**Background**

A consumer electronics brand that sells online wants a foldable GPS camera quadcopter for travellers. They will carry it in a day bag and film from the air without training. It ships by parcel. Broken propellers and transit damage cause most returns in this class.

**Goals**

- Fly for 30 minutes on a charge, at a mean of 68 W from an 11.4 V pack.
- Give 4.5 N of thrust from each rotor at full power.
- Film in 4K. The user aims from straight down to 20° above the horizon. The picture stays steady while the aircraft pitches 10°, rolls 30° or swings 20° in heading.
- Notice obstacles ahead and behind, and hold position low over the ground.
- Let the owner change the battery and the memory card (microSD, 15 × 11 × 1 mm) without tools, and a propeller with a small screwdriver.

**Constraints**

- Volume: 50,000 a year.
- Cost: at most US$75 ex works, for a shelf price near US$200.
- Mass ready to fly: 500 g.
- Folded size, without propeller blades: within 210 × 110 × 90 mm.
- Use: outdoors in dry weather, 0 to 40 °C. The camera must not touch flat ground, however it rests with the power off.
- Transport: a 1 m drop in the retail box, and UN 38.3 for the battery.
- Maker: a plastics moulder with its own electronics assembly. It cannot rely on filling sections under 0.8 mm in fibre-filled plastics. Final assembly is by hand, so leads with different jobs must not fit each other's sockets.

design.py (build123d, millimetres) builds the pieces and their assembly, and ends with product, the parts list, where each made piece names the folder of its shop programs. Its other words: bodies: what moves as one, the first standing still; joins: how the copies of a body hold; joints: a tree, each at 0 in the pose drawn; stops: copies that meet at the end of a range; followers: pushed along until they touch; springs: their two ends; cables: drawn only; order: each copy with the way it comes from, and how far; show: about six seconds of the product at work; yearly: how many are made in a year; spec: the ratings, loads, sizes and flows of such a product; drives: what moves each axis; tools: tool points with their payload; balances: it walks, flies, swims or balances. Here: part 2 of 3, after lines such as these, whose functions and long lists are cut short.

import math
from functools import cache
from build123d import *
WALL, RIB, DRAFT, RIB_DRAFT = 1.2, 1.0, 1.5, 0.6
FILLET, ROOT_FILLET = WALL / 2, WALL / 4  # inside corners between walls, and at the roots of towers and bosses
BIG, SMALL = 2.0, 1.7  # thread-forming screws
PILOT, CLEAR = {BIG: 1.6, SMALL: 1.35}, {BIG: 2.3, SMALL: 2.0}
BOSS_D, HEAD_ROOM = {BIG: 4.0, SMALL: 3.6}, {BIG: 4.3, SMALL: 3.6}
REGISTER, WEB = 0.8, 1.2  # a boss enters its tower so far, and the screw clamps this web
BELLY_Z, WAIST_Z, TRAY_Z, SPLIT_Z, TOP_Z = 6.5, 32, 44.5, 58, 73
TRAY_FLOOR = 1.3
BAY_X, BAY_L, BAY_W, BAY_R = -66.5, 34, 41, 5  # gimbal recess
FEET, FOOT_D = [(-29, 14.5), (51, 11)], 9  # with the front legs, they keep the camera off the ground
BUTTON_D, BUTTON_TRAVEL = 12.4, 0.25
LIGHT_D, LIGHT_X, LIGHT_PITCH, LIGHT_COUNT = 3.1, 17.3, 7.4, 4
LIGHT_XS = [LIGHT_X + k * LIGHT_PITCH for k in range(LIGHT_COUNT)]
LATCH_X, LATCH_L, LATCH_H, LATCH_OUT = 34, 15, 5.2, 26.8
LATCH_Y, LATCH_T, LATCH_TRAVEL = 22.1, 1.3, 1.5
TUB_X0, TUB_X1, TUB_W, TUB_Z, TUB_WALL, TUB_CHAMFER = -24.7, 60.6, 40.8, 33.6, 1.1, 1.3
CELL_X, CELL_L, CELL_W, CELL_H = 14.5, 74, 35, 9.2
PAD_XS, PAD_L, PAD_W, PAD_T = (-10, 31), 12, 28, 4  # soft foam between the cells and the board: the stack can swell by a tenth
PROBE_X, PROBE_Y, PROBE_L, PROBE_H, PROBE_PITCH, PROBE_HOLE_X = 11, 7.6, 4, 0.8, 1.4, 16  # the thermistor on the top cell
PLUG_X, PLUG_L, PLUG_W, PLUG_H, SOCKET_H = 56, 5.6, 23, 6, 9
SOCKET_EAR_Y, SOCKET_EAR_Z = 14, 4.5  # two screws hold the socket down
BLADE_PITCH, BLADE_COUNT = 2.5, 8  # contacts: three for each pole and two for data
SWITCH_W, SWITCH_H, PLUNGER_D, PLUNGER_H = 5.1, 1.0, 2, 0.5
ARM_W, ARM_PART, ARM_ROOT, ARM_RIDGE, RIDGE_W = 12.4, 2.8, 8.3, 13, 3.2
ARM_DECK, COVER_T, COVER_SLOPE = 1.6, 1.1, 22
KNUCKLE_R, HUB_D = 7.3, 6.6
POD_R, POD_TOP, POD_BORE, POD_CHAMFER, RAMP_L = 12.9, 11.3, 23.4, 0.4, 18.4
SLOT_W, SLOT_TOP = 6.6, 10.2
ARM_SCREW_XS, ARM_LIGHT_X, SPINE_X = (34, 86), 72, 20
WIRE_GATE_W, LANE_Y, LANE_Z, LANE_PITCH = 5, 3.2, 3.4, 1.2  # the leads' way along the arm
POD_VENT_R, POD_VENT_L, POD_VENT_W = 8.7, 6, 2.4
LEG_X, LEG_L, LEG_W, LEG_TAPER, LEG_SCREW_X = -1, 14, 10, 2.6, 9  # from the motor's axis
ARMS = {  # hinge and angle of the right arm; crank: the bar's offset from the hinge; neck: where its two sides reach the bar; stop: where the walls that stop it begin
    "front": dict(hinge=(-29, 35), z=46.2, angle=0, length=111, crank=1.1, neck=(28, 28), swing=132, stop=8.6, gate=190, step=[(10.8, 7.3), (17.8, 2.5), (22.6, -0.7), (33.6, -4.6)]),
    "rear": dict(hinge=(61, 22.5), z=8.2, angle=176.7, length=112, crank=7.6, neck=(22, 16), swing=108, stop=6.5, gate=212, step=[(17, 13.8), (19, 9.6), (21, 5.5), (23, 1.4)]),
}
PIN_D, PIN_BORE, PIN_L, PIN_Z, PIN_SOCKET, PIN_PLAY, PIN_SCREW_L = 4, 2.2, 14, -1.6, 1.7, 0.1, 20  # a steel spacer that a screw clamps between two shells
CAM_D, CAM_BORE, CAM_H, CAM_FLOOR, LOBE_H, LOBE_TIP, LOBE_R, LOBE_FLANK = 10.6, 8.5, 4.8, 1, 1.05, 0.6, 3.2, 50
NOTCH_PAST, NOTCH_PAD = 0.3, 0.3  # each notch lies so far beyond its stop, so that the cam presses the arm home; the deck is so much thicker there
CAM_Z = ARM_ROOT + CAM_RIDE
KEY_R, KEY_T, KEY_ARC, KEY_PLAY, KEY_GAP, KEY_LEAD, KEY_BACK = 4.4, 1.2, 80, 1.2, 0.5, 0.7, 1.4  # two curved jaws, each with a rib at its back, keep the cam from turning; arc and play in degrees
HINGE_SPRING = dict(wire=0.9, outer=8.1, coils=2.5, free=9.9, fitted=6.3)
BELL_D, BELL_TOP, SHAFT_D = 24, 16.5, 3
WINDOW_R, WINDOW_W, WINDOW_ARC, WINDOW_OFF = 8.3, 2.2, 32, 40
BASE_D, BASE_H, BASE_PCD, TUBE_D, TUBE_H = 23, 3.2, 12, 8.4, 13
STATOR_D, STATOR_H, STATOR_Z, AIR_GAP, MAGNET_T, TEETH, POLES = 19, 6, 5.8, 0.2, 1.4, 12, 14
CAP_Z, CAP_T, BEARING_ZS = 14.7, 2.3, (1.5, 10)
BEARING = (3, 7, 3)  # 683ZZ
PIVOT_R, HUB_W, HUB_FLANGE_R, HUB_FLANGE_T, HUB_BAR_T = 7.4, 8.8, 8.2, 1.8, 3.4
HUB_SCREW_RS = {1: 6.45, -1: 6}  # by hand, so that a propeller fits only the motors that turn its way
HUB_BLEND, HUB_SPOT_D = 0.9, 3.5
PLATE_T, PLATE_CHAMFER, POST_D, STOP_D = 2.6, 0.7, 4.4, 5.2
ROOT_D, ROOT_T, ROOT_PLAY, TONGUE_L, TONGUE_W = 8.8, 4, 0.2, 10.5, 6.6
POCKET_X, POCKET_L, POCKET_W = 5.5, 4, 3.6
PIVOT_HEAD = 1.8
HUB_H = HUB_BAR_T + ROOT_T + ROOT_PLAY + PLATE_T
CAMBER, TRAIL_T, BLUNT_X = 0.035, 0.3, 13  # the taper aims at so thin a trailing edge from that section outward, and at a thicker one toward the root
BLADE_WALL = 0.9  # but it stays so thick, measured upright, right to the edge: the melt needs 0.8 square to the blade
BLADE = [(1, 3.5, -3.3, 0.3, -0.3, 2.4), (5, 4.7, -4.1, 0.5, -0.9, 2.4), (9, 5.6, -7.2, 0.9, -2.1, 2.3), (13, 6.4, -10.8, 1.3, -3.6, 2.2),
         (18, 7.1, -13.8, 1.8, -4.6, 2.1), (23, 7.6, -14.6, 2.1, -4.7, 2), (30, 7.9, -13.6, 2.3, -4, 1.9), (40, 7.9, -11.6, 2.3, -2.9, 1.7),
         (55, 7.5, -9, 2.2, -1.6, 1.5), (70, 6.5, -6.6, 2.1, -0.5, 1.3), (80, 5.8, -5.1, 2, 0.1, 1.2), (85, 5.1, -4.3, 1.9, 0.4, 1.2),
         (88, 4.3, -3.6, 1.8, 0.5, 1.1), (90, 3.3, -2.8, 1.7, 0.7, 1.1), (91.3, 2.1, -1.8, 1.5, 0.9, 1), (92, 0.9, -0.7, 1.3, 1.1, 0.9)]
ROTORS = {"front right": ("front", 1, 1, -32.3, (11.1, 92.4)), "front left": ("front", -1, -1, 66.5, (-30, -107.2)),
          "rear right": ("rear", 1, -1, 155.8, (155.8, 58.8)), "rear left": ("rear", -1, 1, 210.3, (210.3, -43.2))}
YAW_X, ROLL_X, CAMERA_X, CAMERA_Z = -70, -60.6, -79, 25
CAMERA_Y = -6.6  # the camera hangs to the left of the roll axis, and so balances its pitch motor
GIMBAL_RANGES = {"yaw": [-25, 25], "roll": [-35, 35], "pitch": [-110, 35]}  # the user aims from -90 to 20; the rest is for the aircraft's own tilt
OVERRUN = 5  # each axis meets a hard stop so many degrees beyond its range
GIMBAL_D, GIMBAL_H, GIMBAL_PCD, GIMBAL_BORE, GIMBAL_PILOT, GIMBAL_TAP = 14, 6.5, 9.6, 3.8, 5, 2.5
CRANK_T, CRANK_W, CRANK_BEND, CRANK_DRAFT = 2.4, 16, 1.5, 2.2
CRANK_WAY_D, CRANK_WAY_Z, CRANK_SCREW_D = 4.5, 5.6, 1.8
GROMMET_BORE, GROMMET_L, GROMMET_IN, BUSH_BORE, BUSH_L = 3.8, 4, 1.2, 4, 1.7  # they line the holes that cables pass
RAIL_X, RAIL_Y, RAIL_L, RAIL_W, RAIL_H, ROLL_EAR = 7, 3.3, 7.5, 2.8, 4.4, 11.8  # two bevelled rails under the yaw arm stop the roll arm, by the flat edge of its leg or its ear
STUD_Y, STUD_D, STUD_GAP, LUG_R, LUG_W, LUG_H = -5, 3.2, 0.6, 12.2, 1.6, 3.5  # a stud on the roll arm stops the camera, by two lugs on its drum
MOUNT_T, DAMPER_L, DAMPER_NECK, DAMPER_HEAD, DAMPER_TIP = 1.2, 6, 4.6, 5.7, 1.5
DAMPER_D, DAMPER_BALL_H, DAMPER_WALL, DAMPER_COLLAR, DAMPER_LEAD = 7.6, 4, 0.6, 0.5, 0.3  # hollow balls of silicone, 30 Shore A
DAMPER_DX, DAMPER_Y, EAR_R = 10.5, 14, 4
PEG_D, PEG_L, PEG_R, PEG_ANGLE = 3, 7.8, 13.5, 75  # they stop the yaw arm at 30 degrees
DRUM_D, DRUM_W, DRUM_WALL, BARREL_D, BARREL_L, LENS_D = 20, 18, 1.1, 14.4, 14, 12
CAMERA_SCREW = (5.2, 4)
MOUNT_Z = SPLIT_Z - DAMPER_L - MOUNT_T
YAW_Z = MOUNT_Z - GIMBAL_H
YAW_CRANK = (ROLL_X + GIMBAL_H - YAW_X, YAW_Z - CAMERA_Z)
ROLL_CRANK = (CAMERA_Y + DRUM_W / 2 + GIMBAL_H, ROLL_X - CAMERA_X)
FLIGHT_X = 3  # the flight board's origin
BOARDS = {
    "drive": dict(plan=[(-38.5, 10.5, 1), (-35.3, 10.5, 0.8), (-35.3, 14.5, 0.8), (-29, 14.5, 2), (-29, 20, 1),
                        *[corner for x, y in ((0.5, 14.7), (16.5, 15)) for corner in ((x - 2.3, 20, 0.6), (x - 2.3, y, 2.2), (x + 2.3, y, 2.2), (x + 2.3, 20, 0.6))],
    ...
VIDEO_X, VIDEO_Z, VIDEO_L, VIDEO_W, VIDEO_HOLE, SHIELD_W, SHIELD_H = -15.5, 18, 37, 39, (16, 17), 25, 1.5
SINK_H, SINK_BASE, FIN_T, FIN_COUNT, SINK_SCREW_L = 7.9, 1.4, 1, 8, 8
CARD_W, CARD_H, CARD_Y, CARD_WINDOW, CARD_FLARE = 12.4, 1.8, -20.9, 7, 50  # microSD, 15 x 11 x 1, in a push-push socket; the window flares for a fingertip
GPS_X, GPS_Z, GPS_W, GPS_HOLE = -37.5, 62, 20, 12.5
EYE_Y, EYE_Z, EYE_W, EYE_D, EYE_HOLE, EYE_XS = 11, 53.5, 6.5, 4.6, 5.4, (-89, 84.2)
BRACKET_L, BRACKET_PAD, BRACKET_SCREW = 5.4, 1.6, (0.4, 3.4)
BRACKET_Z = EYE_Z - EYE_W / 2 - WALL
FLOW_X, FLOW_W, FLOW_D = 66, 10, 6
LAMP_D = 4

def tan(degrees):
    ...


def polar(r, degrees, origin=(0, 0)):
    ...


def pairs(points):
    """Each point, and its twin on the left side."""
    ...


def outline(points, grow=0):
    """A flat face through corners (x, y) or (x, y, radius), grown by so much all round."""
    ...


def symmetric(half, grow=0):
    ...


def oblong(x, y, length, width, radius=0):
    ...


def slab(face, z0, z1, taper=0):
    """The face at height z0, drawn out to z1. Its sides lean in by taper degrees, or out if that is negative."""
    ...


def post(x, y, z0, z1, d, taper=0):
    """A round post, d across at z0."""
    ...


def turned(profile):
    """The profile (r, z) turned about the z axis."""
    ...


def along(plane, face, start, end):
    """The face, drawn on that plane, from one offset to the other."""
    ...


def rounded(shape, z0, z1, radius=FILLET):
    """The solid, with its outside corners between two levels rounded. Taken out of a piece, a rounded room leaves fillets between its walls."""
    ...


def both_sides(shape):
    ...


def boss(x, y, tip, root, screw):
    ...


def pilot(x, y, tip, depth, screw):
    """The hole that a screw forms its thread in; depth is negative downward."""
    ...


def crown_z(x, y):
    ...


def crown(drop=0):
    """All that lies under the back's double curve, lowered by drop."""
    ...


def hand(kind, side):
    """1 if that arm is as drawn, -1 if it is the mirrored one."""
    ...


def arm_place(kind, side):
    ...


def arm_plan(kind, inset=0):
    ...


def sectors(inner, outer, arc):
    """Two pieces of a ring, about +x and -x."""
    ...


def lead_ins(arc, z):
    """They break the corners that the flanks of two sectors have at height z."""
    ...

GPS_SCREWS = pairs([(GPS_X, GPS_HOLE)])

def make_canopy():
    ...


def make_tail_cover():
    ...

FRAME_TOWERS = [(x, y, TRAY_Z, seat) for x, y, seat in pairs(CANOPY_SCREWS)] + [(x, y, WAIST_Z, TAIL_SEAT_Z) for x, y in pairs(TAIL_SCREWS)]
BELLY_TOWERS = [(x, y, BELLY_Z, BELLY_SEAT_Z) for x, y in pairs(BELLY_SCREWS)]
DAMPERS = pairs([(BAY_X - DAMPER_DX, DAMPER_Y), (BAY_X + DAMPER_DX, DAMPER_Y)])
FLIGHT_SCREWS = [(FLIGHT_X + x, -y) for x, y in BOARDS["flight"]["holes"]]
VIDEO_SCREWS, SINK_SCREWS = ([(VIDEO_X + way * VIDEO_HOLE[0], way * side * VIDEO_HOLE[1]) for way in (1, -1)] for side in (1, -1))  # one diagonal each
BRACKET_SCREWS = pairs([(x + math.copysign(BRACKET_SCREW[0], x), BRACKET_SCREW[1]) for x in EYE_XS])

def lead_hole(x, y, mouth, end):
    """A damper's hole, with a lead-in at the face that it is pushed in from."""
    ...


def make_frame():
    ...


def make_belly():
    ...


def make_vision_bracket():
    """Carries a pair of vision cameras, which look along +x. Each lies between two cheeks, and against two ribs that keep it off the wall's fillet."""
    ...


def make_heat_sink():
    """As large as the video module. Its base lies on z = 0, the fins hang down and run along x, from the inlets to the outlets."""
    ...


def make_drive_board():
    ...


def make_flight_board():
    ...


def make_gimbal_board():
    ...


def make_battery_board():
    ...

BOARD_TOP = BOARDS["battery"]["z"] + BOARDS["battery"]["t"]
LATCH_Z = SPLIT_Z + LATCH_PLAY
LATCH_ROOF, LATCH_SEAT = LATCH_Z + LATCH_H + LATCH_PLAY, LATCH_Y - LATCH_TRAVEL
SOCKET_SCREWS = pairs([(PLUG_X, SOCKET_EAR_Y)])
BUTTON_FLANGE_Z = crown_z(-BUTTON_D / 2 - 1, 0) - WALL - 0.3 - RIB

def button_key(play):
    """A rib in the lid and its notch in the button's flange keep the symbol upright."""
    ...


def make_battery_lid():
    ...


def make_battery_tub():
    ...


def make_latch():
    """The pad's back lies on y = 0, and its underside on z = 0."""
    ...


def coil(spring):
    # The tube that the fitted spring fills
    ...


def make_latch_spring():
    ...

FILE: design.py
@cache
def make_button():
    stem, r = BOARD_TOP + SWITCH_H + PLUNGER_H, BUTTON_D / 2
    top, flange = crown_z(0, 0), BUTTON_FLANGE_Z + RIB
    with BuildPart() as button:
        add(turned([(0, stem), (1, stem), (1.1, top - 1.3), (r - 1.1, top - 1.3), (r - 1, BUTTON_FLANGE_Z), (r + 1, BUTTON_FLANGE_Z), (r + 1, flange), (r, flange), (r, top + 1), (0, top + 1)]))
        add(crown(), mode=Mode.INTERSECT)
        add(button_key(0.3), mode=Mode.SUBTRACT)
        # The power symbol, engraved
        with BuildSketch(Plane.XY.offset(top - 0.35)):
            Circle(2.8)
            Circle(2.2, mode=Mode.SUBTRACT)
            with Locations((-2.9, 0)):
                Rectangle(2.8, 1.8, mode=Mode.SUBTRACT)
                Rectangle(2.8, 0.6)
        extrude(amount=1, mode=Mode.SUBTRACT)
    return button.part


@cache
def make_light_guide():
    z = BOARD_TOP + 1.4
    with BuildPart() as guide:
        with BuildSketch(Plane.XY.offset(z)):
            SlotCenterPoint(((LIGHT_XS[0] + LIGHT_XS[-1]) / 2, 0), (LIGHT_XS[0], 0), LIGHT_D + 1.6)
        extrude(amount=WALL)
        add([post(x, 0, z + WALL, crown_z(x, 0) - 0.15, LIGHT_D) for x in LIGHT_XS])
    return guide.part


# Arms

def roof(kind, inset=0):
    """The bar's ridge between two facets, from the step at the root to the ramp at the pod."""
    arm = ARMS[kind]
    y, end = arm["crank"], arm["length"] - RAMP_L
    half = ARM_W / 2 - (ARM_ROOT - ARM_PART) * tan(DRAFT)
    foot = ARM_ROOT - (ARM_DECK + 1) * inset / WALL
    section = [(half - inset * 1.1, foot), *([(half - inset * 1.1, ARM_ROOT - inset * 0.3)] if inset else []), (RIDGE_W / 2 - inset * 0.45, ARM_RIDGE - inset)]
    step = [(x + inset * 2, v) for x, v in arm["step"]]
    (x0, y0), (x1, y1) = step[0], step[-1]
    with BuildPart() as part:
        add(along(Plane.YZ, outline([(y + v, z) for v, z in section] + [(y - v, z) for v, z in reversed(section)]), 0, arm["length"] - POD_R + 1.5 - inset * 2.5))
        with BuildSketch(Plane.XY.offset(ARM_ROOT - 3)) as lower:
            with BuildLine():
                curve = Spline((x0 - 2, y0 + 1.6), *step, (x1 + 3, y1 - 1))
                Polyline(curve @ 1, (x1 + 3, y1 - 3), (-5, y1 - 3), (-5, y0 + 1.6), curve @ 0)
            make_face()
        extrude(amount=10, dir=(0.12, 0.12, 1), mode=Mode.SUBTRACT)
        add(along(Plane.XZ, outline([(end - 1 - inset / 2, ARM_RIDGE + 0.9 - inset), (end + 9 - inset / 2, ARM_RIDGE - 8.1 - inset), (end + 9, ARM_RIDGE + 1)]), -20, 20), mode=Mode.SUBTRACT)
    return part.part


def motor_screws(kind):
    return [polar(BASE_PCD / 2, 45 + 90 * k, (ARMS[kind]["length"], ARMS[kind]["crank"])) for k in range(4)]


def wire_slot(kind):
    """The motor's leads drop through it, under the pod's rim."""
    return slab(oblong(ARMS[kind]["length"] - POD_R + 1.8, ARMS[kind]["crank"], 4.6, SLOT_W), SLOT_TOP, ARM_PART - 1, -3)


def pod_vents(kind, angles, z0, z1):
    """Air passes through the motor, the pod's deck and the cover."""
    return [Pos(ARMS[kind]["length"], ARMS[kind]["crank"]) * Rot(0, 0, angle) * slab(oblong(POD_VENT_R, 0, POD_VENT_W, POD_VENT_L, 1), z0, z1) for angle in angles]


def wire_gate(kind):
    """The leads leave the knuckle through it."""
    return Rot(0, 0, ARMS[kind]["gate"]) * slab(oblong(KNUCKLE_R, 0, 5, WIRE_GATE_W), ARM_ROOT - ARM_DECK, ARM_PART - 1, -3)


def lobe(length):
    """A ridge under z = 0, from LOBE_R outward along +x, and longer by so much at each end."""
    tip, half = LOBE_TIP / 2, LOBE_TIP / 2 + LOBE_H / tan(LOBE_FLANK)
    return along(Plane.YZ, outline([(-half, 0), (-tip, -LOBE_H), (tip, -LOBE_H), (half, 0)]), LOBE_R - length, CAM_D / 2 - 0.15 + length)


def cover_screws(kind):
    """Along the arm; a front cover has a third, beyond its leg."""
    return [*ARM_SCREW_XS, *([ARMS[kind]["length"] + LEG_SCREW_X] if kind == "front" else [])]


def arm_rooms(kind):
    """The hollows under the knuckle's deck, the bar's deck and the ridge, on both sides of a rib that carries the root and round the hub."""
    y, deck, pad = ARMS[kind]["crank"], ARM_ROOT - ARM_DECK, KNUCKLE_R - WALL / 2
    line = [(0, 0, 0), (SPINE_X, y, 10), (ARM_SCREW_XS[0], y, 0)]
    spine = slab(outline([(u, v - WALL / 2, r) for u, v, r in line] + [(u, v + WALL / 2, r) for u, v, r in reversed(line)]), ARM_PART - 1, ARM_RIDGE, -RIB_DRAFT)
    with BuildSketch() as plan:
        add(arm_plan(kind, WALL))
        fillet(plan.vertices().filter_by_position(Axis.X, KNUCKLE_R, ARMS[kind]["length"]), WALL)
    room = lambda top: rounded(slab(plan.sketch, ARM_PART, top, DRAFT) - [spine, arm_hub()], top, top)
    knuckle = slab(oblong(pad - KNUCKLE_R, 0, 2 * KNUCKLE_R, 4 * KNUCKLE_R), 0, ARM_ROOT)
    return [room(deck - NOTCH_PAD) & knuckle, room(deck) - knuckle, rounded(roof(kind, WALL), ARM_ROOT - WALL, ARM_RIDGE) - spine]


def arm_hub():
    return Rot(0, 0, 180) * post(0, 0, -0.1, ARM_ROOT - ARM_DECK + 0.5, HUB_D - 0.2, -1)


@cache
def arm_shell(kind):
    arm = ARMS[kind]
    x, y, deck, rim = arm["length"], arm["crank"], ARM_ROOT - ARM_DECK, POD_R - (ARM_ROOT - ARM_PART) * tan(DRAFT) - 0.01
    detents = [(90 - hand(kind, 1) * arm["angle"] - swing + turn, past) for swing, past in ((0, NOTCH_PAST), (arm["swing"], -NOTCH_PAST)) for turn in (0, 180)]
    with BuildPart() as shell:
        add(slab(arm_plan(kind), ARM_PART, ARM_ROOT, DRAFT))
        add([roof(kind), Pos(x, y) * turned([(0, ARM_ROOT), (rim, ARM_ROOT), (rim - 0.05, POD_TOP - POD_CHAMFER), (rim - 0.05 - POD_CHAMFER, POD_TOP), (0, POD_TOP)])])
        add(arm_rooms(kind), mode=Mode.SUBTRACT)
        add(rounded(post(x, y, ARM_ROOT, POD_TOP + 1, POD_BORE), ARM_ROOT, ARM_ROOT, ROOT_FILLET), mode=Mode.SUBTRACT)
        # Knuckle: hub, bore, detent notches
        add(arm_hub())
        bore = (PIN_D + PIN_PLAY) / 2
        add(turned([(0, -0.1), (bore + 0.3, -0.1), (bore, 0.2), (bore, ARM_ROOT), (0, ARM_ROOT)]), mode=Mode.SUBTRACT)
        add([Rot(0, 0, angle) * Pos(0, past, ARM_ROOT) * lobe(0.2) for angle, past in detents], mode=Mode.SUBTRACT)
        # Bosses for the cover; holes for the motor's screws, shaft and leads
        add([boss(at, y, ARM_PART, ARM_RIDGE - 1, SMALL) for at in ARM_SCREW_XS])
        add([pilot(at, y, ARM_PART, 7, SMALL) for at in ARM_SCREW_XS], mode=Mode.SUBTRACT)
        if kind == "front":
            at = x + LEG_SCREW_X
            add([boss(at, y, ARM_PART, deck + 0.5, SMALL), slab(oblong(at + 2, y, 2.4, 2), ARM_PART, deck + 0.5, -RIB_DRAFT)])
            add(pilot(at, y, ARM_PART, 4.6, SMALL), mode=Mode.SUBTRACT)
        add([post(*at, deck, ARM_ROOT, 2.2) for at in motor_screws(kind)] + [post(x, y, deck, ARM_ROOT, 6)], mode=Mode.SUBTRACT)
        add([wire_slot(kind), wire_gate(kind), *pod_vents(kind, (-90, 90) if kind == "front" else (-90, 0, 90), deck, ARM_ROOT)], mode=Mode.SUBTRACT)
    return shell.part


def leg(inset=0):
    """The front arm's landing leg, which houses an antenna."""
    arm = ARMS["front"]
    return slab(oblong(arm["length"] + LEG_X, arm["crank"], LEG_L - 2 * inset, LEG_W - 2 * inset, 4 - inset), COVER_T / 2 + inset, inset - arm["z"], LEG_TAPER)


@cache
def arm_cover(kind):
    y, (first, last) = ARMS[kind]["crank"], ARM_SCREW_XS
    lip = ARM_W / 2 - WALL - 0.55
    with BuildPart() as cover:
        add(slab(arm_plan(kind), ARM_PART, 0, COVER_SLOPE))
        add(slab(arm_plan(kind, WALL), ARM_PART, COVER_T, COVER_SLOPE), mode=Mode.SUBTRACT)
        if kind == "front":
            add(leg())
            add(leg(COVER_T), mode=Mode.SUBTRACT)
        # Lips that locate it in the arm, and screw wells
        add([slab(oblong(at, y + side * lip, 10, 0.9), 0.6, ARM_PART + 0.8) for at in (first + 12, last - 26) for side in (1, -1)])
        add([post(at, y, ARM_PART, 0.5, HEAD_ROOM[SMALL] + 1.8, -3) for at in cover_screws(kind)])
        add([post(at, y, 0, top, d) for at in cover_screws(kind) for top, d in ((ARM_PART - WEB, HEAD_ROOM[SMALL]), (ARM_PART, CLEAR[SMALL]))], mode=Mode.SUBTRACT)
        add([post(0, 0, 0, COVER_T, HUB_D + 0.2), post(ARM_LIGHT_X, y, 0, COVER_T, LAMP_D + 0.1), *pod_vents(kind, (-90, 90), 0, COVER_T)], mode=Mode.SUBTRACT)
    return cover.part


def mirrored(shape):
    with BuildPart() as part:
        add(shape)
        mirror(about=Plane.XZ, mode=Mode.REPLACE)
    return part.part


def make_front_right_arm():
    return arm_shell("front")


def make_front_left_arm():
    return mirrored(arm_shell("front"))


def make_rear_left_arm():
    return arm_shell("rear")


def make_rear_right_arm():
    return mirrored(arm_shell("rear"))


def make_front_right_cover():
    return arm_cover("front")


def make_front_left_cover():
    return mirrored(arm_cover("front"))


def make_rear_left_cover():
    return arm_cover("rear")


def make_rear_right_cover():
    return mirrored(arm_cover("rear"))


@cache
def make_hinge_cam():
    """A disc that seats the spring, and two wings that stand between the keys and carry the lobes."""
    bore, r, gap = PIN_D / 2 + 0.1, CAM_D / 2, KEY_ARC + 2 * KEY_PLAY
    with BuildPart() as cam:
        add(turned([(bore, 0), (r, 0), (r - 0.06, CAM_H), (CAM_BORE / 2 + 0.06, CAM_H), (CAM_BORE / 2, CAM_FLOOR), (bore, CAM_FLOOR)]))
        add([Rot(0, 0, angle) * lobe(0) for angle in (90, 270)])
        add([slab(sector, 0, CAM_H + 1, -RIB_DRAFT) for sector in sectors(CAM_BORE / 2 - 0.1, r + 1, gap)], mode=Mode.SUBTRACT)
        add(lead_ins(gap, CAM_H), mode=Mode.SUBTRACT)
    return cam.part


def make_hinge_spring():
    return coil(HINGE_SPRING)


# Propellers

def blade_section(x, lead, trail, lead_z, trail_z, thickness):
    """A cambered aerofoil with the thickness of a NACA four-digit section: a round nose, and a blunt trailing edge."""
    land, chord, points = TRAIL_T + max(BLUNT_X - x, 0) / 10, lead - trail, []
    for k in range(-14, 15):
        share = (1 - math.cos(math.pi * k / 14)) / 2
        naca = 10 * (0.2969 * math.sqrt(share) - 0.126 * share - 0.3516 * share ** 2 + 0.2843 * share ** 3 - 0.1036 * share ** 4)
        least = BLADE_WALL if share > 0.3 else 0
        middle = lead_z + (trail_z - lead_z) * share + CAMBER * chord * 4 * share * (1 - share)
        points.append(Vector(x, lead - chord * share, middle + math.copysign(max((thickness - land / 3) * naca + land * share, least), k) / 2))
    return Wire([Edge.make_spline(points, parameters=list(range(len(points)))), Edge.make_line(points[-1], points[0])])


@cache
def make_blade_ccw():
    """Pivot on the z axis, tip toward +x, leading edge toward +y."""
    with BuildPart() as blade:
        loft([Face(blade_section(*row)) for row in BLADE])
        with BuildPart() as tongue:
            with BuildSketch(Plane.XY.offset(-0.2)):
                SlotCenterPoint((TONGUE_L / 2 - 1, 0.3), (TONGUE_L - TONGUE_W / 2, 0.3), TONGUE_W)
            extrude(amount=ROOT_T / 2 + 0.1, taper=12)
            add(along(Plane.XZ, outline([(4, ROOT_T / 2), (TONGUE_L + 1, 0.9), (TONGUE_L + 1, ROOT_T / 2)]), -5, 5), mode=Mode.SUBTRACT)
        Cylinder(ROOT_D / 2, ROOT_T)
        Hole(POST_D / 2 + 0.1)
        # The tongue is cored out from above
        add(slab(oblong(POCKET_X, 0.3, POCKET_L, POCKET_W, POCKET_W / 2 - 0.2), 0.1, ROOT_T, -2), mode=Mode.SUBTRACT)
    return blade.part


def make_blade_cw():
    return mirrored(make_blade_ccw())


@cache
def hub_base(turn):
    r = HUB_SCREW_RS[turn]
    with BuildPart() as base:
        with BuildSketch() as flange:
            Circle(HUB_FLANGE_R)
            lean = math.degrees(math.acos((HUB_FLANGE_R - HUB_W / 2) / PIVOT_R))
            half = [polar(HUB_FLANGE_R, lean), polar(HUB_W / 2, lean, (PIVOT_R, 0))]
            add(symmetric([(-x, y) for x, y in reversed(half)] + half))
            SlotCenterToCenter(2 * PIVOT_R, HUB_W)
        extrude(amount=HUB_FLANGE_T)
        with BuildSketch(Plane.XY.offset(HUB_FLANGE_T)):
            SlotCenterToCenter(2 * PIVOT_R, HUB_W - 0.2)
        extrude(amount=HUB_BAR_T - HUB_FLANGE_T, taper=5)
        # The bar blends into the flange, and the blend is spot-faced for the two screws
        blend = outline([(-HUB_W / 2 - HUB_BLEND, HUB_FLANGE_T), (HUB_W / 2 + HUB_BLEND, HUB_FLANGE_T), (HUB_W / 2 - 0.5, HUB_FLANGE_T + HUB_BLEND), (0.5 - HUB_W / 2, HUB_FLANGE_T + HUB_BLEND)])
        add((along(Plane.YZ, blend, -PIVOT_R, PIVOT_R) & slab(flange.sketch, HUB_FLANGE_T, HUB_BAR_T, 20)) - [post(0, y, HUB_FLANGE_T, HUB_BAR_T, HUB_SPOT_D) for y in (r, -r)])
        Hole(SHAFT_D / 2 + 0.03)
        with Locations((0, r), (0, -r)):
            Hole(0.9)
        with Locations(*[Location((x, 0, 0), (180, 0, 0)) for x in (PIVOT_R, -PIVOT_R)]):
            CounterBoreHole(1.1, 2.1, PIVOT_HEAD)
    return base.part


def make_hub_base_ccw():
    return hub_base(1)


def make_hub_base_cw():
    return hub_base(-1)


@cache
def make_hub_plate():
    """Its underside lies on z = 0; the two pivot posts and the blades' stop hang from it."""
    with BuildPart() as plate:
        with BuildSketch():
            SlotCenterToCenter(2 * PIVOT_R, HUB_W)
        extrude(amount=PLATE_T)
        chamfer(plate.edges().group_by(Axis.Z)[-1], PLATE_CHAMFER)
        add([post(x, 0, 0, -ROOT_T - ROOT_PLAY, d, RIB_DRAFT) for x, d in ((-PIVOT_R, POST_D), (0, STOP_D), (PIVOT_R, POST_D))])
        Hole(SHAFT_D / 2 + 0.05)
        with Locations((PIVOT_R, 0, PLATE_T), (-PIVOT_R, 0, PLATE_T)):
            CounterBoreHole(PILOT[BIG] / 2, 1.15, 0.6)
    return plate.part


# Gimbal

def crank_side(reach, drop):
    """The side view of a gimbal arm as cast, and the two heights at which the leg's milled seat ends, top and bottom."""
    seat_top, bottom = -drop + GIMBAL_D / 2 + 0.6, -drop - GIMBAL_D / 2 - 0.3
    inner = lambda z: reach - 0.25 - (z - bottom) * tan(CRANK_DRAFT)
    outer = lambda z: reach + CRANK_T + 0.25 - (z - seat_top) * tan(CRANK_DRAFT)
    return [(-ROLL_EAR - 1, 0), (outer(0), 0, CRANK_BEND + CRANK_T), (outer(bottom - 1), bottom - 1), (inner(bottom - 1), bottom - 1),
            (inner(-CRANK_T), -CRANK_T, CRANK_BEND), (-ROLL_EAR - 1, -CRANK_T)], seat_top, bottom


CRANKS = {"yaw": YAW_CRANK, "roll": ROLL_CRANK}


def crank_casting(kind):
    """One motor sits on z = 0, about the z axis; the next inside the leg, on x = reach, about z = -drop."""
    reach, drop = CRANKS[kind]
    side, _, bottom = crank_side(reach, drop)
    half, foot = CRANK_W / 2, CRANK_W / 2 + bottom * tan(DRAFT)
    end = (-half, half + 0.3, half - 0.2) if kind == "yaw" else (-ROLL_EAR, half + 0.3, 1)
    with BuildPart() as casting:
        add(along(Plane.XZ, outline(side), -half, half))
        add(along(Plane.YZ, outline([(half, 0), (-half, 0), (-foot, bottom, foot - 0.3), (foot, bottom, foot - 0.3)]), -ROLL_EAR - 1, reach + 6), mode=Mode.INTERSECT)
        add(slab(symmetric([end, (reach + 6, half + 0.3, 0)]), 0, bottom - 1), mode=Mode.INTERSECT)
        # The stops of the next axis
        if kind == "yaw":
            stopped = Pos(0, 0, -drop) * Rot(GIMBAL_RANGES["roll"][1] + OVERRUN, 0, 0) * slab(oblong(RAIL_X, 0, 2 * RAIL_L, 2 * CRANK_W), 0, half)
            add(both_sides(slab(oblong(RAIL_X, RAIL_Y, RAIL_L, RAIL_W, 1), -CRANK_T, -CRANK_T - RAIL_H, 3) - stopped))
            under = casting.faces().filter_by(Plane.XY).sort_by_distance((0, 0, -CRANK_T))[0]
            fillet([edge for root in under.inner_wires() for edge in root.edges()], 0.5)
        else:
            add(post(STUD_Y, 0, -CRANK_T, DRUM_D / 2 + STUD_GAP - drop, STUD_D, 2.5))
    return casting.part


CRANK_HOLES = [(0, GIMBAL_PILOT + 0.1), (GIMBAL_PCD / 2, CRANK_SCREW_D), (-GIMBAL_PCD / 2, CRANK_SCREW_D)]


def crank(kind):
    reach, drop = CRANKS[kind]
    _, seat_top, bottom = crank_side(reach, drop)
    with BuildPart() as arm:
        add(crank_casting(kind))
        add([slab(oblong(x, 0, 4, 2 * CRANK_W), seat_top, bottom - 1) for x in (reach - 2, reach + CRANK_T + 2)], mode=Mode.SUBTRACT)
        add([post(0, y, 0, -CRANK_T, d) for y, d in CRANK_HOLES], mode=Mode.SUBTRACT)
        # The second motor's holes, and the cables' way through the leg
        add([Pos(reach, y, -drop) * Rot(0, 90, 0) * post(0, 0, 0, CRANK_T, d) for y, d in CRANK_HOLES], mode=Mode.SUBTRACT)
        add(Pos(reach, 0, -CRANK_WAY_Z) * Rot(0, 90, 0) * post(0, 0, -2, CRANK_T + 1, CRANK_WAY_D), mode=Mode.SUBTRACT)
    return arm.part


def make_yaw_arm():
    return crank("yaw")


def make_roll_arm():
    return crank("roll")

@cache
def make_gimbal_mount():
    """Hangs on the four dampers and carries the yaw motor, whose axis is its z axis."""
    ears = [(x - YAW_X, y) for x, y in DAMPERS]
    with BuildPart() as mount:
        with BuildSketch():
            Circle(GIMBAL_D / 2 + 2)
            with Locations((BAY_X - YAW_X, 0)):
                Rectangle(2 * DAMPER_DX, 2 * DAMPER_Y + EAR_R)
            for ear in ears:
                SlotCenterPoint((ear[0] / 2, ear[1] / 2), ear, 2 * EAR_R)
        extrude(amount=MOUNT_T)
        add([lead_hole(x, y, MOUNT_T, 0) for x, y in ears], mode=Mode.SUBTRACT)
        with BuildSketch(Plane.XY.offset(MOUNT_T)):
            Circle(GIMBAL_D / 2 + 1.5)
            Circle(GIMBAL_D / 2 + 0.5, mode=Mode.SUBTRACT)
        extrude(amount=1.2)
        add([post(x, y, 0, -PEG_L, PEG_D, RIB_DRAFT) for x, y in pairs([polar(PEG_R, PEG_ANGLE)])])
        add([post(0, 0, 0, MOUNT_T, GIMBAL_PILOT + 0.1)] + [post(x, y, 0, MOUNT_T, 1.8) for x, y in pairs([(0, GIMBAL_PCD / 2)])], mode=Mode.SUBTRACT)
    return mount.part


def damper_body(inset=0):
    """Neck, ball and neck, without the heads; with an inset, the room inside them."""
    neck, middle, half = DAMPER_NECK / 2, DAMPER_L / 2, DAMPER_BALL_H / 2
    bulge, low, high = DAMPER_D / 2 - neck, -MOUNT_T - 4 * inset, DAMPER_L + WALL + inset
    r = (half ** 2 + bulge ** 2) / (2 * bulge)
    with BuildPart() as part:
        with BuildSketch(Plane.XZ):
            with Locations((DAMPER_D / 2 - r, middle)):
                Circle(r - inset)
            add(outline([(0, low), (neck - inset, low), (neck - inset, high), (0, high)]))
            add(oblong(DAMPER_D / 2, middle, DAMPER_D, 4 * DAMPER_L), mode=Mode.INTERSECT)
        revolve(axis=Axis.Z)
    return part.part


@cache
def make_damper():
    """A hollow ball that stands from z = 0 to DAMPER_L, between the mount and the frame's deck. Its bore is open below: a pin in it stretches the upper head through the deck."""
    head, tip = DAMPER_HEAD / 2, DAMPER_NECK / 2 - 0.15
    with BuildPart() as damper:
        add(damper_body())
        for face, way, plate in ((0, -1, MOUNT_T), (DAMPER_L, 1, WALL)):
            collar, cone = [(0, 0), (head + 0.15, 0), (head + 0.15, -DAMPER_COLLAR), (0, -DAMPER_COLLAR)], [(0, plate), (head, plate), (head, plate + 0.4), (tip, plate + DAMPER_TIP), (0, plate + DAMPER_TIP)]
            add([turned([(r, face + way * z) for r, z in profile]) for profile in (collar, cone)])
        add(damper_body(DAMPER_WALL), mode=Mode.SUBTRACT)
    return damper.part


def camera_half(inset=0):
    """Half of the drum and its lens barrel, above z = 0; the lens looks along -x."""
    with BuildPart() as part:
        add(post(0, 0, 0, DRUM_W / 2 - inset, DRUM_D - 2 * inset, 1))
        fillet(part.edges().group_by(Axis.Z)[-1], 1.5 - inset)
        r, end = BARREL_D / 2 - inset * 1.05, BARREL_L - inset
        add(Rot(0, -90, 0) * turned([(0, 0), (r, 0), (r, end - 0.1), (0, end + 0.3)]))
        split(bisect_by=Plane.XY)
    return part.part


def lens_window():
    return Rot(0, -90, 0) * post(0, 0, BARREL_L - 2, BARREL_L + 1, LENS_D - 3, -20)


def camera_posts():
    return [post(x, y, 0, DRUM_W / 2 - 0.9, HEAD_ROOM[SMALL] + 1.9, -RIB_DRAFT) for x, y in pairs([CAMERA_SCREW])]


@cache
def make_camera_shell():
    """The half that the pitch motor is screwed to."""
    top, (down, up) = DRUM_W / 2, GIMBAL_RANGES["pitch"]
    lug = slab(oblong((LUG_R + DRUM_D / 2 - 2) / 2, 0, LUG_R - DRUM_D / 2 + 2, LUG_W), 0, LUG_H, 1)
    beside = OVERRUN + math.degrees(math.asin((STUD_D - 0.4 + LUG_W) / (DRUM_D + 2 * STUD_GAP)))
    with BuildPart() as shell:
        add([camera_half(), Rot(0, 0, beside - down) * lug, Rot(0, 0, -beside - up) * lug])
        add([camera_half(DRUM_WALL), lens_window()], mode=Mode.SUBTRACT)
        add(camera_posts())
        add([pilot(x, y, 0, 6, SMALL) for x, y in pairs([CAMERA_SCREW])], mode=Mode.SUBTRACT)
        add([post(0, 0, top - 2, top, GIMBAL_PILOT + 0.1)] + [post(x, y, top - 2, top, 1.8) for x, y in pairs([(0, GIMBAL_PCD / 2)])], mode=Mode.SUBTRACT)
    return shell.part


@cache
def make_camera_cap():
    top = DRUM_W / 2
    with BuildPart() as cap:
        add(camera_half())
        add([camera_half(DRUM_WALL), lens_window()], mode=Mode.SUBTRACT)
        add(camera_posts())
        add([post(x, y, WEB, top + 1, HEAD_ROOM[SMALL], -RIB_DRAFT) for x, y in pairs([CAMERA_SCREW])], mode=Mode.SUBTRACT)
        add([post(x, y, 0, WEB, CLEAR[SMALL]) for x, y in pairs([CAMERA_SCREW])], mode=Mode.SUBTRACT)
    return cap.part


# Bought parts

def screw(d, length, head_d, head_h, tip_d, tip_l):
    """Pan head with a cross recess; the head bears on z = 0."""
    with BuildPart() as part:
        add(turned([(0, -length), (tip_d / 2, -length), (d / 2, tip_l - length), (d / 2, 0), (head_d / 2, 0), (head_d / 2, head_h * 0.5), (head_d * 0.32, head_h), (0, head_h)]))
        with BuildSketch(Plane.XY.offset(head_h)):
            Rectangle(head_d * 0.55, d * 0.22)
            Rectangle(d * 0.22, head_d * 0.55)
        extrude(amount=-head_h * 0.55, mode=Mode.SUBTRACT)
    return part.part


def tapping_screw(d, length):
    return screw(d, length, 1.9 * d, 0.83 * d, 0.2 * d, 0.8 * d)


def machine_screw(d, length):
    return screw(d, length, 2 * d, 0.8 * d, 0.75 * d, 0.12 * d)


def make_pivot_screw():
    return screw(BIG, 8, 3.8, 1.5, 1.5, 0.3)


def make_hinge_sleeve():
    with BuildPart() as sleeve:
        add(post(0, 0, 0, PIN_L, PIN_D))
        chamfer(sleeve.edges().filter_by(GeomType.CIRCLE), 0.2)
        Hole(PIN_BORE / 2)
    return sleeve.part


def make_foot():
    return turned([(0, 0), (FOOT_D / 2, 0), (FOOT_D / 2, -BELLY_Z / 2), (FOOT_D * 0.42, -BELLY_Z), (0, -BELLY_Z)])


def make_motor_base():
    bore, (low, high), width = BEARING[1] / 2, BEARING_ZS, BEARING[2]
    with BuildPart() as base:
        add(turned([(bore, 0), (BASE_D / 2, 0), (BASE_D / 2, BASE_H), (TUBE_D / 2, BASE_H), (TUBE_D / 2, TUBE_H), (bore, TUBE_H), (bore, high), (bore - 0.4, high), (bore - 0.4, low + width), (bore, low + width)]))
        with PolarLocations(BASE_PCD / 2, 4, 45):
            Cylinder(1, 2 * BASE_H, mode=Mode.SUBTRACT)
        with PolarLocations(BASE_D / 2, 4):
            Box(9, SLOT_W - 1, 2 * BASE_H, mode=Mode.SUBTRACT)
    return base.part


def make_motor_stator():
    """Twelve wound teeth."""
    with BuildPart() as stator:
        with BuildSketch(Plane.XY.offset(STATOR_Z)):
            Circle(STATOR_D / 2)
            Circle(STATOR_D / 2 - 0.6, mode=Mode.SUBTRACT)
            with PolarLocations(STATOR_D / 2, TEETH, 180 / TEETH):
                Rectangle(2, 1.1, mode=Mode.SUBTRACT)
            Circle(TUBE_D / 2 + 1.4)
            Circle(TUBE_D / 2, mode=Mode.SUBTRACT)
        extrude(amount=STATOR_H)
        winding = along(Plane.YZ, oblong(0, STATOR_Z + STATOR_H / 2, 2.7, STATOR_H + 3, 1.2), TUBE_D / 2 + 1.2, STATOR_D / 2 - 0.5)
        with PolarLocations(0, TEETH):
            add(winding)
    return stator.part


def make_bearing_outer():
    return turned([(2.6, 0), (BEARING[1] / 2, 0), (BEARING[1] / 2, BEARING[2]), (2.6, BEARING[2]), (2.6, BEARING[2] - 0.3), (2.25, BEARING[2] - 0.3), (2.25, 0.3), (2.6, 0.3)])


def make_bearing_inner():
    return turned([(BEARING[0] / 2, 0), (2.15, 0), (2.15, BEARING[2]), (BEARING[0] / 2, BEARING[2])])


def motor_bell(turn):
    """The bell's bright cap and its shaft, with the clip that retains it."""
    r, shaft, tip, under = BELL_D / 2, SHAFT_D / 2, BELL_TOP + HUB_H, BELL_TOP - CAP_T
    with BuildPart() as bell:
        add(turned([(0, 0.3), (shaft, 0.3), (shaft, 1), (2.1, 1), (2.1, BEARING_ZS[0]), (shaft, BEARING_ZS[0]), (shaft, TUBE_H), (2.1, TUBE_H), (2.1, under), (r - 0.9, under), (r - 0.9, CAP_Z + 0.9),
                    (r, CAP_Z + 0.9), (r, BELL_TOP - 0.4), (r - 0.5, BELL_TOP), (shaft, BELL_TOP), (shaft, tip - 0.2), (shaft - 0.2, tip), (0, tip)]))
        with BuildSketch(Plane.XY.offset(under)):
            for angle in (90 - WINDOW_OFF, 90 + WINDOW_OFF, 270 - WINDOW_OFF, 270 + WINDOW_OFF):
                SlotArc(Edge.make_circle(WINDOW_R, start_angle=angle - WINDOW_ARC / 2, end_angle=angle + WINDOW_ARC / 2), WINDOW_W)
            with Locations((0, HUB_SCREW_RS[turn]), (0, -HUB_SCREW_RS[turn])):
                Circle(0.8)
        extrude(amount=CAP_T, mode=Mode.SUBTRACT)
    return bell.part


def make_motor_ring():
    """The steel ring and its fourteen magnets."""
    r, inner = BELL_D / 2, STATOR_D / 2 + AIR_GAP
    with BuildPart() as ring:
        add(turned([(r - 0.9, BASE_H + 0.5), (r, BASE_H + 0.5), (r, CAP_Z + 0.9), (r - 0.9, CAP_Z + 0.9)]))
        with BuildSketch(Plane.XY.offset(STATOR_Z - 0.5)):
            with PolarLocations(inner + MAGNET_T / 2, POLES):
                Rectangle(MAGNET_T, 3.6)
        extrude(amount=STATOR_H + 1)
    return ring.part


def gimbal_half(profile, face, depth):
    with BuildPart() as half:
        add(turned(profile))
        add([post(0, y, face, face + depth, 1.6) for y in (GIMBAL_PCD / 2, -GIMBAL_PCD / 2)], mode=Mode.SUBTRACT)
    return half.part


def make_gimbal_stator():
    bore, r, middle = GIMBAL_BORE / 2, GIMBAL_D / 2, GIMBAL_H / 2
    return gimbal_half([(bore, -0.6), (GIMBAL_PILOT / 2, -0.6), (GIMBAL_PILOT / 2, 0), (r - 0.3, 0), (r, 0.3), (r, middle - 0.15), (bore + 0.65, middle - 0.15), (bore + 0.65, 0.4), (bore, 0.4)], 0, GIMBAL_TAP)


def make_gimbal_rotor():
    bore, r, middle, top = GIMBAL_BORE / 2, GIMBAL_D / 2, GIMBAL_H / 2, GIMBAL_H
    return gimbal_half([(bore, 0.45), (bore + 0.6, 0.45), (bore + 0.6, middle + 0.15), (r, middle + 0.15), (r, top - 0.3), (r - 0.3, top), (GIMBAL_PILOT / 2, top), (GIMBAL_PILOT / 2, top + 0.6), (bore, top + 0.6)], top, -GIMBAL_TAP)


def tube(d, bore, length):
    with BuildPart() as part:
        add(post(0, 0, 0, length, d))
        Hole(bore / 2)
    return part.part


def make_cable_grommet():
    return tube(CRANK_WAY_D - 0.05, GROMMET_BORE, GROMMET_L)


def make_cable_bush():
    return tube(GIMBAL_PILOT, BUSH_BORE, BUSH_L)


def make_camera_module():
    """M12 lens, holder and sensor board; it looks along -x."""
    front = DRUM_WALL + 0.1 - BARREL_L
    with BuildPart() as module:
        add(Rot(0, 90, 0) * turned([(0, front + 0.2), (2.6, front + 0.8), (4.2, front), (LENS_D / 2, front), (LENS_D / 2, -3), (0, -3)]))
        with Locations((-1, 0, 0)):
            Box(4, LENS_D, LENS_D)
        with Locations((1.4, 0, 0)):
            Box(0.8, LENS_D + 0.6, LENS_D + 0.6)
    return module.part


def make_vision_camera():
    with BuildPart() as camera:
        Box(3, EYE_W, EYE_W, align=(Align.MIN, Align.CENTER, Align.CENTER))
        add(Rot(0, 90, 0) * turned([(0, 3), (EYE_D / 2, 3), (EYE_D / 2, 5.2), (1.4, 5.2), (1, 4.9), (0, 5)]))
    return camera.part


def make_flow_camera():
    with BuildPart() as camera:
        add(slab(oblong(0, 0, FLOW_W, FLOW_W), 0, 4))
        add(turned([(0, 0), (0, -0.9), (1.5, -0.7), (2, -1.1), (FLOW_D / 2, -1.1), (FLOW_D / 2, 0)]))
    return camera.part


def make_gps_module():
    with BuildPart() as module:
        with BuildSketch():
            RectangleRounded(GPS_W, GPS_W, 1)
            SlotCenterToCenter(2 * GPS_HOLE, 5, rotation=90)
            with Locations((0, GPS_HOLE), (0, -GPS_HOLE)):
                Circle(CLEAR[SMALL] / 2, mode=Mode.SUBTRACT)
        extrude(amount=1)
        add([slab(oblong(0, 0, GPS_W - 2, GPS_W - 2, 2), 1, 5), post(1, 0, 5, 5.4, 2), slab(oblong(0, 0, 12, 14), 0, -2)])
    return module.part


def make_video_module():
    """Below the board: the processor's shield, a row of flat sockets at each end and two collars for the heat sink's screws. On top: radio can and card socket."""
    with BuildPart() as module:
        add(slab(oblong(0, 0, VIDEO_L, VIDEO_W, 2), 0, 1))
        add([slab(oblong(0, 0, SHIELD_W, SHIELD_W), 0, -SHIELD_H), *[post(x - VIDEO_X, y, 0, -SHIELD_H, BOSS_D[BIG]) for x, y in SINK_SCREWS]])
        add([slab(oblong(way * (VIDEO_L / 2 - 2), 0, 4, 26), 0, -1.2) for way in (1, -1)])
        add([slab(oblong(2, 7, 16, 14), 1, 2.8), slab(oblong(0, CARD_Y + 8, CARD_W + 1.6, 16), 1, 1 + CARD_H)])
        add([post(x - VIDEO_X, y, -SHIELD_H, 1, CLEAR[SMALL]) for x, y in VIDEO_SCREWS + SINK_SCREWS], mode=Mode.SUBTRACT)
        add(slab(oblong(0, CARD_Y + 7, CARD_W - 1, 16), 1.4, 2.4), mode=Mode.SUBTRACT)
    return module.part


def make_antenna():
    return slab(oblong(0, -0.4, 3.6, 0.8), 0, 30)


def make_arm_light():
    with BuildPart() as light:
        add(slab(oblong(0, 0, 9, 6, 0.5), 0, 0.8))
        add(turned([(0, 0), (0, -COVER_T - 0.6), (LAMP_D / 2, -COVER_T - 0.6, 1), (LAMP_D / 2, 0)]))
    return light.part


def make_cell():
    with BuildPart() as cell:
        extrude(Plane.YZ * oblong(0, CELL_H / 2, CELL_W, CELL_H, 2), CELL_L / 2, both=True)
    return cell.part


def make_cell_pad():
    return slab(oblong(0, 0, PAD_L, PAD_W, 1), 0, PAD_T)


def make_cell_thermistor():
    return slab(oblong(0, 0, PROBE_L, PROBE_PITCH + 1.2, 0.5), 0, PROBE_H)


def contacts(play):
    return [slab(oblong(0, (k - (BLADE_COUNT - 1) / 2) * BLADE_PITCH, 3.6 + play, 0.8 + play), PLUG_H, PLUG_H + 8.5 + play) for k in range(BLADE_COUNT)]


SOCKET_Z = TUB_Z + TUB_WALL
CELLS_TOP = SOCKET_Z + 3 * CELL_H
PLUG_Z = BOARDS["drive"]["z"] + BOARDS["drive"]["t"]


def make_battery_plug():
    with BuildPart() as plug:
        add([slab(oblong(0, 0, PLUG_L, PLUG_W), 0, PLUG_H), *contacts(0)])
    return plug.part


def make_battery_socket():
    with BuildPart() as socket:
        add([slab(oblong(0, 0, PLUG_L, PLUG_W), 0, SOCKET_H), slab(oblong(0, 0, PLUG_L - 1, 2 * SOCKET_EAR_Y + PLUG_L - 1, 2), SOCKET_EAR_Z, SOCKET_EAR_Z + WEB)])
        add([post(0, y, 0, SOCKET_H, CLEAR[SMALL]) for _, y in SOCKET_SCREWS], mode=Mode.SUBTRACT)
        with Locations((0, 0, PLUG_Z - SOCKET_Z)):
            add(contacts(0.1), mode=Mode.SUBTRACT)
    return socket.part


def make_switch():
    with BuildPart() as switch:
        add(slab(oblong(0, 0, SWITCH_W, SWITCH_W, 0.6), 0, SWITCH_H))
        add(post(0, 0, SWITCH_H - 0.5, SWITCH_H, PLUNGER_D + 0.1), mode=Mode.SUBTRACT)
    return switch.part


def make_switch_plunger():
    return post(0, 0, SWITCH_H - 0.5 + BUTTON_TRAVEL, SWITCH_H + PLUNGER_H, PLUNGER_D)


# Places

def facing(origin, z_dir, x_dir=None):
    return Plane(origin=origin, x_dir=x_dir, z_dir=z_dir).location


def from_below(x, y, z):
    return Location((x, y, z), (180, 0, 0))


def on_arm(name, x, y, z):
    """A place in that rotor's arm, given as for the arm that is drawn."""
    kind, side = ROTORS[name][:2]
    return arm_place(kind, side) * Pos(x, hand(kind, side) * y, z)


def motor_place(name):
    arm = ARMS[ROTORS[name][0]]
    return on_arm(name, arm["length"], arm["crank"], ARM_ROOT)


def rotor_place(name, z=0):
    return Location(motor_place(name).position + Vector(0, 0, z), ROTORS[name][3])


def blade_place(name, k):
    pivot = rotor_place(name, BELL_TOP + HUB_BAR_T + (ROOT_T + ROOT_PLAY) / 2) * Pos((PIVOT_R, -PIVOT_R)[k], 0, 0)
    return Location(pivot.position, ROTORS[name][4][k])


def hinge_place(name, z):
    return Location(on_arm(name, 0, 0, z).position)


def bracket_place(x):
    return Location((x, 0, BRACKET_Z), 0 if x > 0 else 180)


def latch_place(side):
    return Location((LATCH_X, side * LATCH_Y, LATCH_Z), 90 - 90 * side)


def antenna_place(name):
    front = ARMS["front"]
    wall = LEG_W / 2 - COVER_T - (front["z"] + COVER_T / 2) * tan(LEG_TAPER)
    return motor_place(name) * Pos(LEG_X, wall, COVER_T - front["z"] - ARM_ROOT) * Rot(-LEG_TAPER, 0, 0)


YAW_ARM_AT = Pos(YAW_X, 0, YAW_Z)
ROLL_ARM_AT = facing((ROLL_X, 0, CAMERA_Z), (1, 0, 0), (0, 1, 0))
CAMERA_AT, CAP_AT = (facing((CAMERA_X, CAMERA_Y, CAMERA_Z), (0, way, 0), (1, 0, 0)) for way in (1, -1))
GIMBAL_MOTORS = [from_below(YAW_X, 0, MOUNT_Z), facing((ROLL_X + GIMBAL_H, 0, CAMERA_Z), (-1, 0, 0), (0, 0, 1)), facing((CAMERA_X, ROLL_CRANK[0], CAMERA_Z), (0, -1, 0), (1, 0, 0))]
GIMBAL_YS = (GIMBAL_PCD / 2, -GIMBAL_PCD / 2)
SIDES, FRONTS = (1, -1), ("front right", "front left")

if __name__ == "__main__":
    housing_screw, hinge_screw, small_screw = tapping_screw(BIG, 6), tapping_screw(BIG, PIN_SCREW_L), tapping_screw(SMALL, 5)
    motor_screw, long_screw, short_screw, pivot_screw = machine_screw(2, 4), machine_screw(1.6, 4), machine_screw(1.6, 3), make_pivot_screw()
    sleeve, spring, latch_spring, foot, cell = make_hinge_sleeve(), make_hinge_spring(), make_latch_spring(), make_foot(), make_cell()
    base, stator, bell_ccw, bell_cw, ring, outer, inner = make_motor_base(), make_motor_stator(), motor_bell(1), motor_bell(-1), make_motor_ring(), make_bearing_outer(), make_bearing_inner()
    gimbal_stator, gimbal_rotor, eye, light, antenna = make_gimbal_stator(), make_gimbal_rotor(), make_vision_camera(), make_arm_light(), make_antenna()
    blade_cw, sink_screw = make_blade_cw(), tapping_screw(SMALL, SINK_SCREW_L)
    assembly = Compound(children=[
        Location() * make_frame(),  # Frame-1
        Location() * make_canopy(),  # Canopy-1
        Location() * make_tail_cover(),  # Tail cover-1
        Location() * make_belly(),  # Belly-1
        *[from_below(x, y, seat - WEB) * housing_screw for x, y, _, seat in FRAME_TOWERS + BELLY_TOWERS],  # Housing screw
        *[Pos(x, y, BELLY_Z) * foot for x, y in pairs(FEET)],  # Foot
        Pos(0, 0, BOARDS["drive"]["z"]) * make_drive_board(),  # Drive board-1
        from_below(FLIGHT_X, 0, BOARDS["flight"]["z"]) * make_flight_board(),  # Flight board-1
        Pos(0, 0, BOARDS["gimbal"]["z"]) * make_gimbal_board(),  # Gimbal board-1
        Pos(0, 0, BOARDS["battery"]["z"]) * make_battery_board(),  # Battery board-1
        *[from_below(x, y, BOARDS["drive"]["z"]) * small_screw for x, y in BOARDS["drive"]["holes"]],  # Board screw
        *[from_below(x, y, BOARDS["flight"]["z"] - BOARDS["flight"]["t"]) * small_screw for x, y in FLIGHT_SCREWS],  # Board screw
        *[Pos(x, y, BOARDS["gimbal"]["z"] + BOARDS["gimbal"]["t"]) * small_screw for x, y in BOARDS["gimbal"]["holes"]],  # Board screw
        *[from_below(x, y, VIDEO_Z) * small_screw for x, y in VIDEO_SCREWS],  # Board screw
        *[from_below(x, y, GPS_Z) * small_screw for x, y in GPS_SCREWS],  # Board screw
        Pos(PLUG_X, 0, PLUG_Z) * make_battery_plug(),  # Battery plug-1
        Pos(VIDEO_X, 0, VIDEO_Z) * make_video_module(),  # Video module-1
        Pos(VIDEO_X, 0, VIDEO_Z - SHIELD_H) * make_heat_sink(),  # Heat sink-1
        *[from_below(x, y, VIDEO_Z - SHIELD_H - SINK_BASE) * sink_screw for x, y in SINK_SCREWS],  # Sink screw
        Pos(GPS_X, 0, GPS_Z) * make_gps_module(),  # GPS module-1
        Pos(FLOW_X, 0, BELLY_Z + TRAY_FLOOR) * make_flow_camera(),  # Flow camera-1
        *[bracket_place(x) * make_vision_bracket() for x in EYE_XS],  # Vision bracket
        *[bracket_place(x) * Pos(WALL - BRACKET_L / 2, side * EYE_Y, EYE_Z - BRACKET_Z) * eye for x in EYE_XS for side in SIDES],  # Vision camera
        *[Pos(x, y, BRACKET_Z + BRACKET_PAD) * small_screw for x, y in BRACKET_SCREWS],  # Bracket screw
        Location() * make_battery_lid(),  # Battery lid-1
        Location() * make_battery_tub(),  # Battery tub-1
        *[Pos(CELL_X, 0, SOCKET_Z + k * CELL_H) * cell for k in range(3)],  # Cell
        *[Pos(x, 0, CELLS_TOP) * make_cell_pad() for x in PAD_XS],  # Cell pad
        Pos(PROBE_X, PROBE_Y, CELLS_TOP) * make_cell_thermistor(),  # Cell thermistor-1
        Pos(PLUG_X, 0, SOCKET_Z) * make_battery_socket(),  # Battery socket-1
        *[Pos(x, y, SOCKET_Z + SOCKET_EAR_Z + WEB) * small_screw for x, y in SOCKET_SCREWS],  # Socket screw
        Location() * make_button(),  # Power button-1
        Pos(0, 0, BOARD_TOP) * make_switch(),  # Power switch-1
        Pos(0, 0, BOARD_TOP) * make_switch_plunger(),  # Switch plunger-1
        Location() * make_light_guide(),  # Light guide-1
        *[latch_place(side) * make_latch() for side in SIDES],  # Battery latch
        *[facing((LATCH_X, side * LATCH_SEAT, LATCH_Z + LATCH_H / 2), (0, side, 0)) * latch_spring for side in SIDES],  # Latch spring
        arm_place("front", 1) * make_front_right_arm(),  # Front right arm-1
        arm_place("front", -1) * make_front_left_arm(),  # Front left arm-1
        arm_place("rear", 1) * make_rear_right_arm(),  # Rear right arm-1
        arm_place("rear", -1) * make_rear_left_arm(),  # Rear left arm-1
        arm_place("front", 1) * make_front_right_cover(),  # Front right cover-1
        arm_place("front", -1) * make_front_left_cover(),  # Front left cover-1
        arm_place("rear", 1) * make_rear_right_cover(),  # Rear right cover-1
        arm_place("rear", -1) * make_rear_left_cover(),  # Rear left cover-1
        *[on_arm(name, x, ARMS[ROTORS[name][0]]["crank"], ARM_PART - WEB) * Rot(180, 0, 0) * small_screw for name in ROTORS for x in cover_screws(ROTORS[name][0])],  # Cover screw
        *[on_arm(name, ARM_LIGHT_X, ARMS[ROTORS[name][0]]["crank"], COVER_T) * light for name in ROTORS],  # Arm light
        *[antenna_place(name) * antenna for name in FRONTS],  # Antenna
        *[hinge_place(name, PIN_Z) * sleeve for name in ROTORS],  # Hinge sleeve
        *[hinge_place(name, PIN_Z - WEB) * Rot(180, 0, 0) * hinge_screw for name in ROTORS],  # Hinge screw
        *[hinge_place(name, CAM_Z) * make_hinge_cam() for name in ROTORS],  # Hinge cam
        *[hinge_place(name, CAM_Z + CAM_FLOOR) * spring for name in ROTORS],  # Hinge spring
        *[motor_place(name) * base for name in ROTORS],  # Motor base
        *[motor_place(name) * stator for name in ROTORS],  # Motor stator
        *[motor_place(name) * Pos(0, 0, z) * outer for name in ROTORS for z in BEARING_ZS],  # Motor bearing outer ring
        *[motor_place(name) * Pos(0, 0, z) * inner for name in ROTORS for z in BEARING_ZS],  # Motor bearing inner ring
        *[rotor_place(name) * bell_ccw for name in ROTORS if ROTORS[name][2] > 0],  # Motor bell CCW
        *[rotor_place(name) * bell_cw for name in ROTORS if ROTORS[name][2] < 0],  # Motor bell CW
        *[rotor_place(name) * ring for name in ROTORS],  # Motor magnet ring
        *[on_arm(name, x, y, ARM_ROOT - ARM_DECK) * Rot(180, 0, 0) * motor_screw for name in ROTORS for x, y in motor_screws(ROTORS[name][0])],  # Motor screw, thread lock
        *[rotor_place(name, BELL_TOP) * make_hub_base_ccw() for name in ROTORS if ROTORS[name][2] > 0],  # Hub base CCW
        *[rotor_place(name, BELL_TOP) * make_hub_base_cw() for name in ROTORS if ROTORS[name][2] < 0],  # Hub base CW
        *[rotor_place(name, BELL_TOP + HUB_H - PLATE_T) * make_hub_plate() for name in ROTORS],  # Hub plate
        *[rotor_place(name, BELL_TOP + HUB_FLANGE_T) * Pos(0, side * HUB_SCREW_RS[ROTORS[name][2]], 0) * long_screw for name in ROTORS for side in SIDES],  # Hub screw, thread lock
        *[rotor_place(name, BELL_TOP + PIVOT_HEAD) * from_below(side * PIVOT_R, 0, 0) * pivot_screw for name in ROTORS for side in SIDES],  # Pivot screw
        *[blade_place(name, k) * make_blade_ccw() for name in ROTORS if ROTORS[name][2] > 0 for k in (0, 1)],  # Blade CCW
        *[blade_place(name, k) * blade_cw for name in ROTORS if ROTORS[name][2] < 0 for k in (0, 1)],  # Blade CW
        *[Pos(x, y, SPLIT_Z - DAMPER_L) * make_damper() for x, y in DAMPERS],  # Damper
        Pos(YAW_X, 0, MOUNT_Z) * make_gimbal_mount(),  # Gimbal mount-1
        YAW_ARM_AT * make_yaw_arm(),  # Yaw arm-1
        ROLL_ARM_AT * make_roll_arm(),  # Roll arm-1
        *[place * facing((reach - GROMMET_IN, 0, -CRANK_WAY_Z), (1, 0, 0)) * make_cable_grommet() for place, (reach, _) in ((YAW_ARM_AT, YAW_CRANK), (ROLL_ARM_AT, ROLL_CRANK))],  # Cable grommet
        *[place * Pos(0, 0, -CRANK_T) * make_cable_bush() for place in (YAW_ARM_AT, ROLL_ARM_AT, *GIMBAL_MOTORS[1:])],  # Cable bush
        *[place * gimbal_stator for place in GIMBAL_MOTORS],  # Gimbal motor stator
        *[place * Rot(0, 0, turn) * gimbal_rotor for place, turn in zip(GIMBAL_MOTORS, (0, 90, 0))],  # Gimbal motor rotor
        CAMERA_AT * make_camera_shell(),  # Camera shell-1
        CAP_AT * make_camera_cap(),  # Camera cap-1
        CAMERA_AT * make_camera_module(),  # Camera module-1
        *[CAP_AT * Pos(x, y, WEB) * small_screw for x, y in pairs([CAMERA_SCREW])],  # Camera screw
        *[Pos(YAW_X, y, MOUNT_Z + MOUNT_T) * short_screw for y in GIMBAL_YS],  # Short gimbal screw, nylon patch
        *[CAMERA_AT * from_below(0, y, DRUM_W / 2 - DRUM_WALL) * short_screw for y in GIMBAL_YS],  # Short gimbal screw, nylon patch
        *[place * from_below(0, y, -CRANK_T) * long_screw for place in (YAW_ARM_AT, ROLL_ARM_AT) for y in GIMBAL_YS],  # Gimbal screw, thread lock
        *[place * from_below(0, y, -CRANK_T) * long_screw for place in GIMBAL_MOTORS[1:] for y in GIMBAL_YS],  # Gimbal screw, thread lock
    ])


# The product

def copies(name, *numbers):
    return [f"{name}-{n}" for n in numbers]


def run(name, first, count):
    return copies(name, *range(first, first + count))


def made(name, material, finish):
    return {name: {"folder": name.lower().replace(" ", "_"), "material": material, "finish": finish}}


def tapped(d, pitch, places, z0, z1):
    return [{"male": False, "d": d, "pitch": pitch, "from": [x, y, z0], "to": [x, y, z1]} for x, y in places]


GREY, DARK, BLACK = "#6f787d paint", "#4b5459 paint", "#17191b plastic"
MOTOR = f"brushless outrunner motor 1906, 1200 rpm/V, 11.4 V, 8 A, hub threads {2 * HUB_SCREW_RS[1]} mm apart, or {2 * HUB_SCREW_RS[-1]} mm if clockwise"
GIMBAL_MOTOR = "brushless gimbal motor 14 x 6.5, 5 V, 0.5 A, with Hall encoder, hollow shaft and flex tail"
SWITCH = "tactile switch 5.1 x 5.1 x 1.5, 1.6 N"
ARM_NAMES = [name.capitalize() for name in ROTORS]
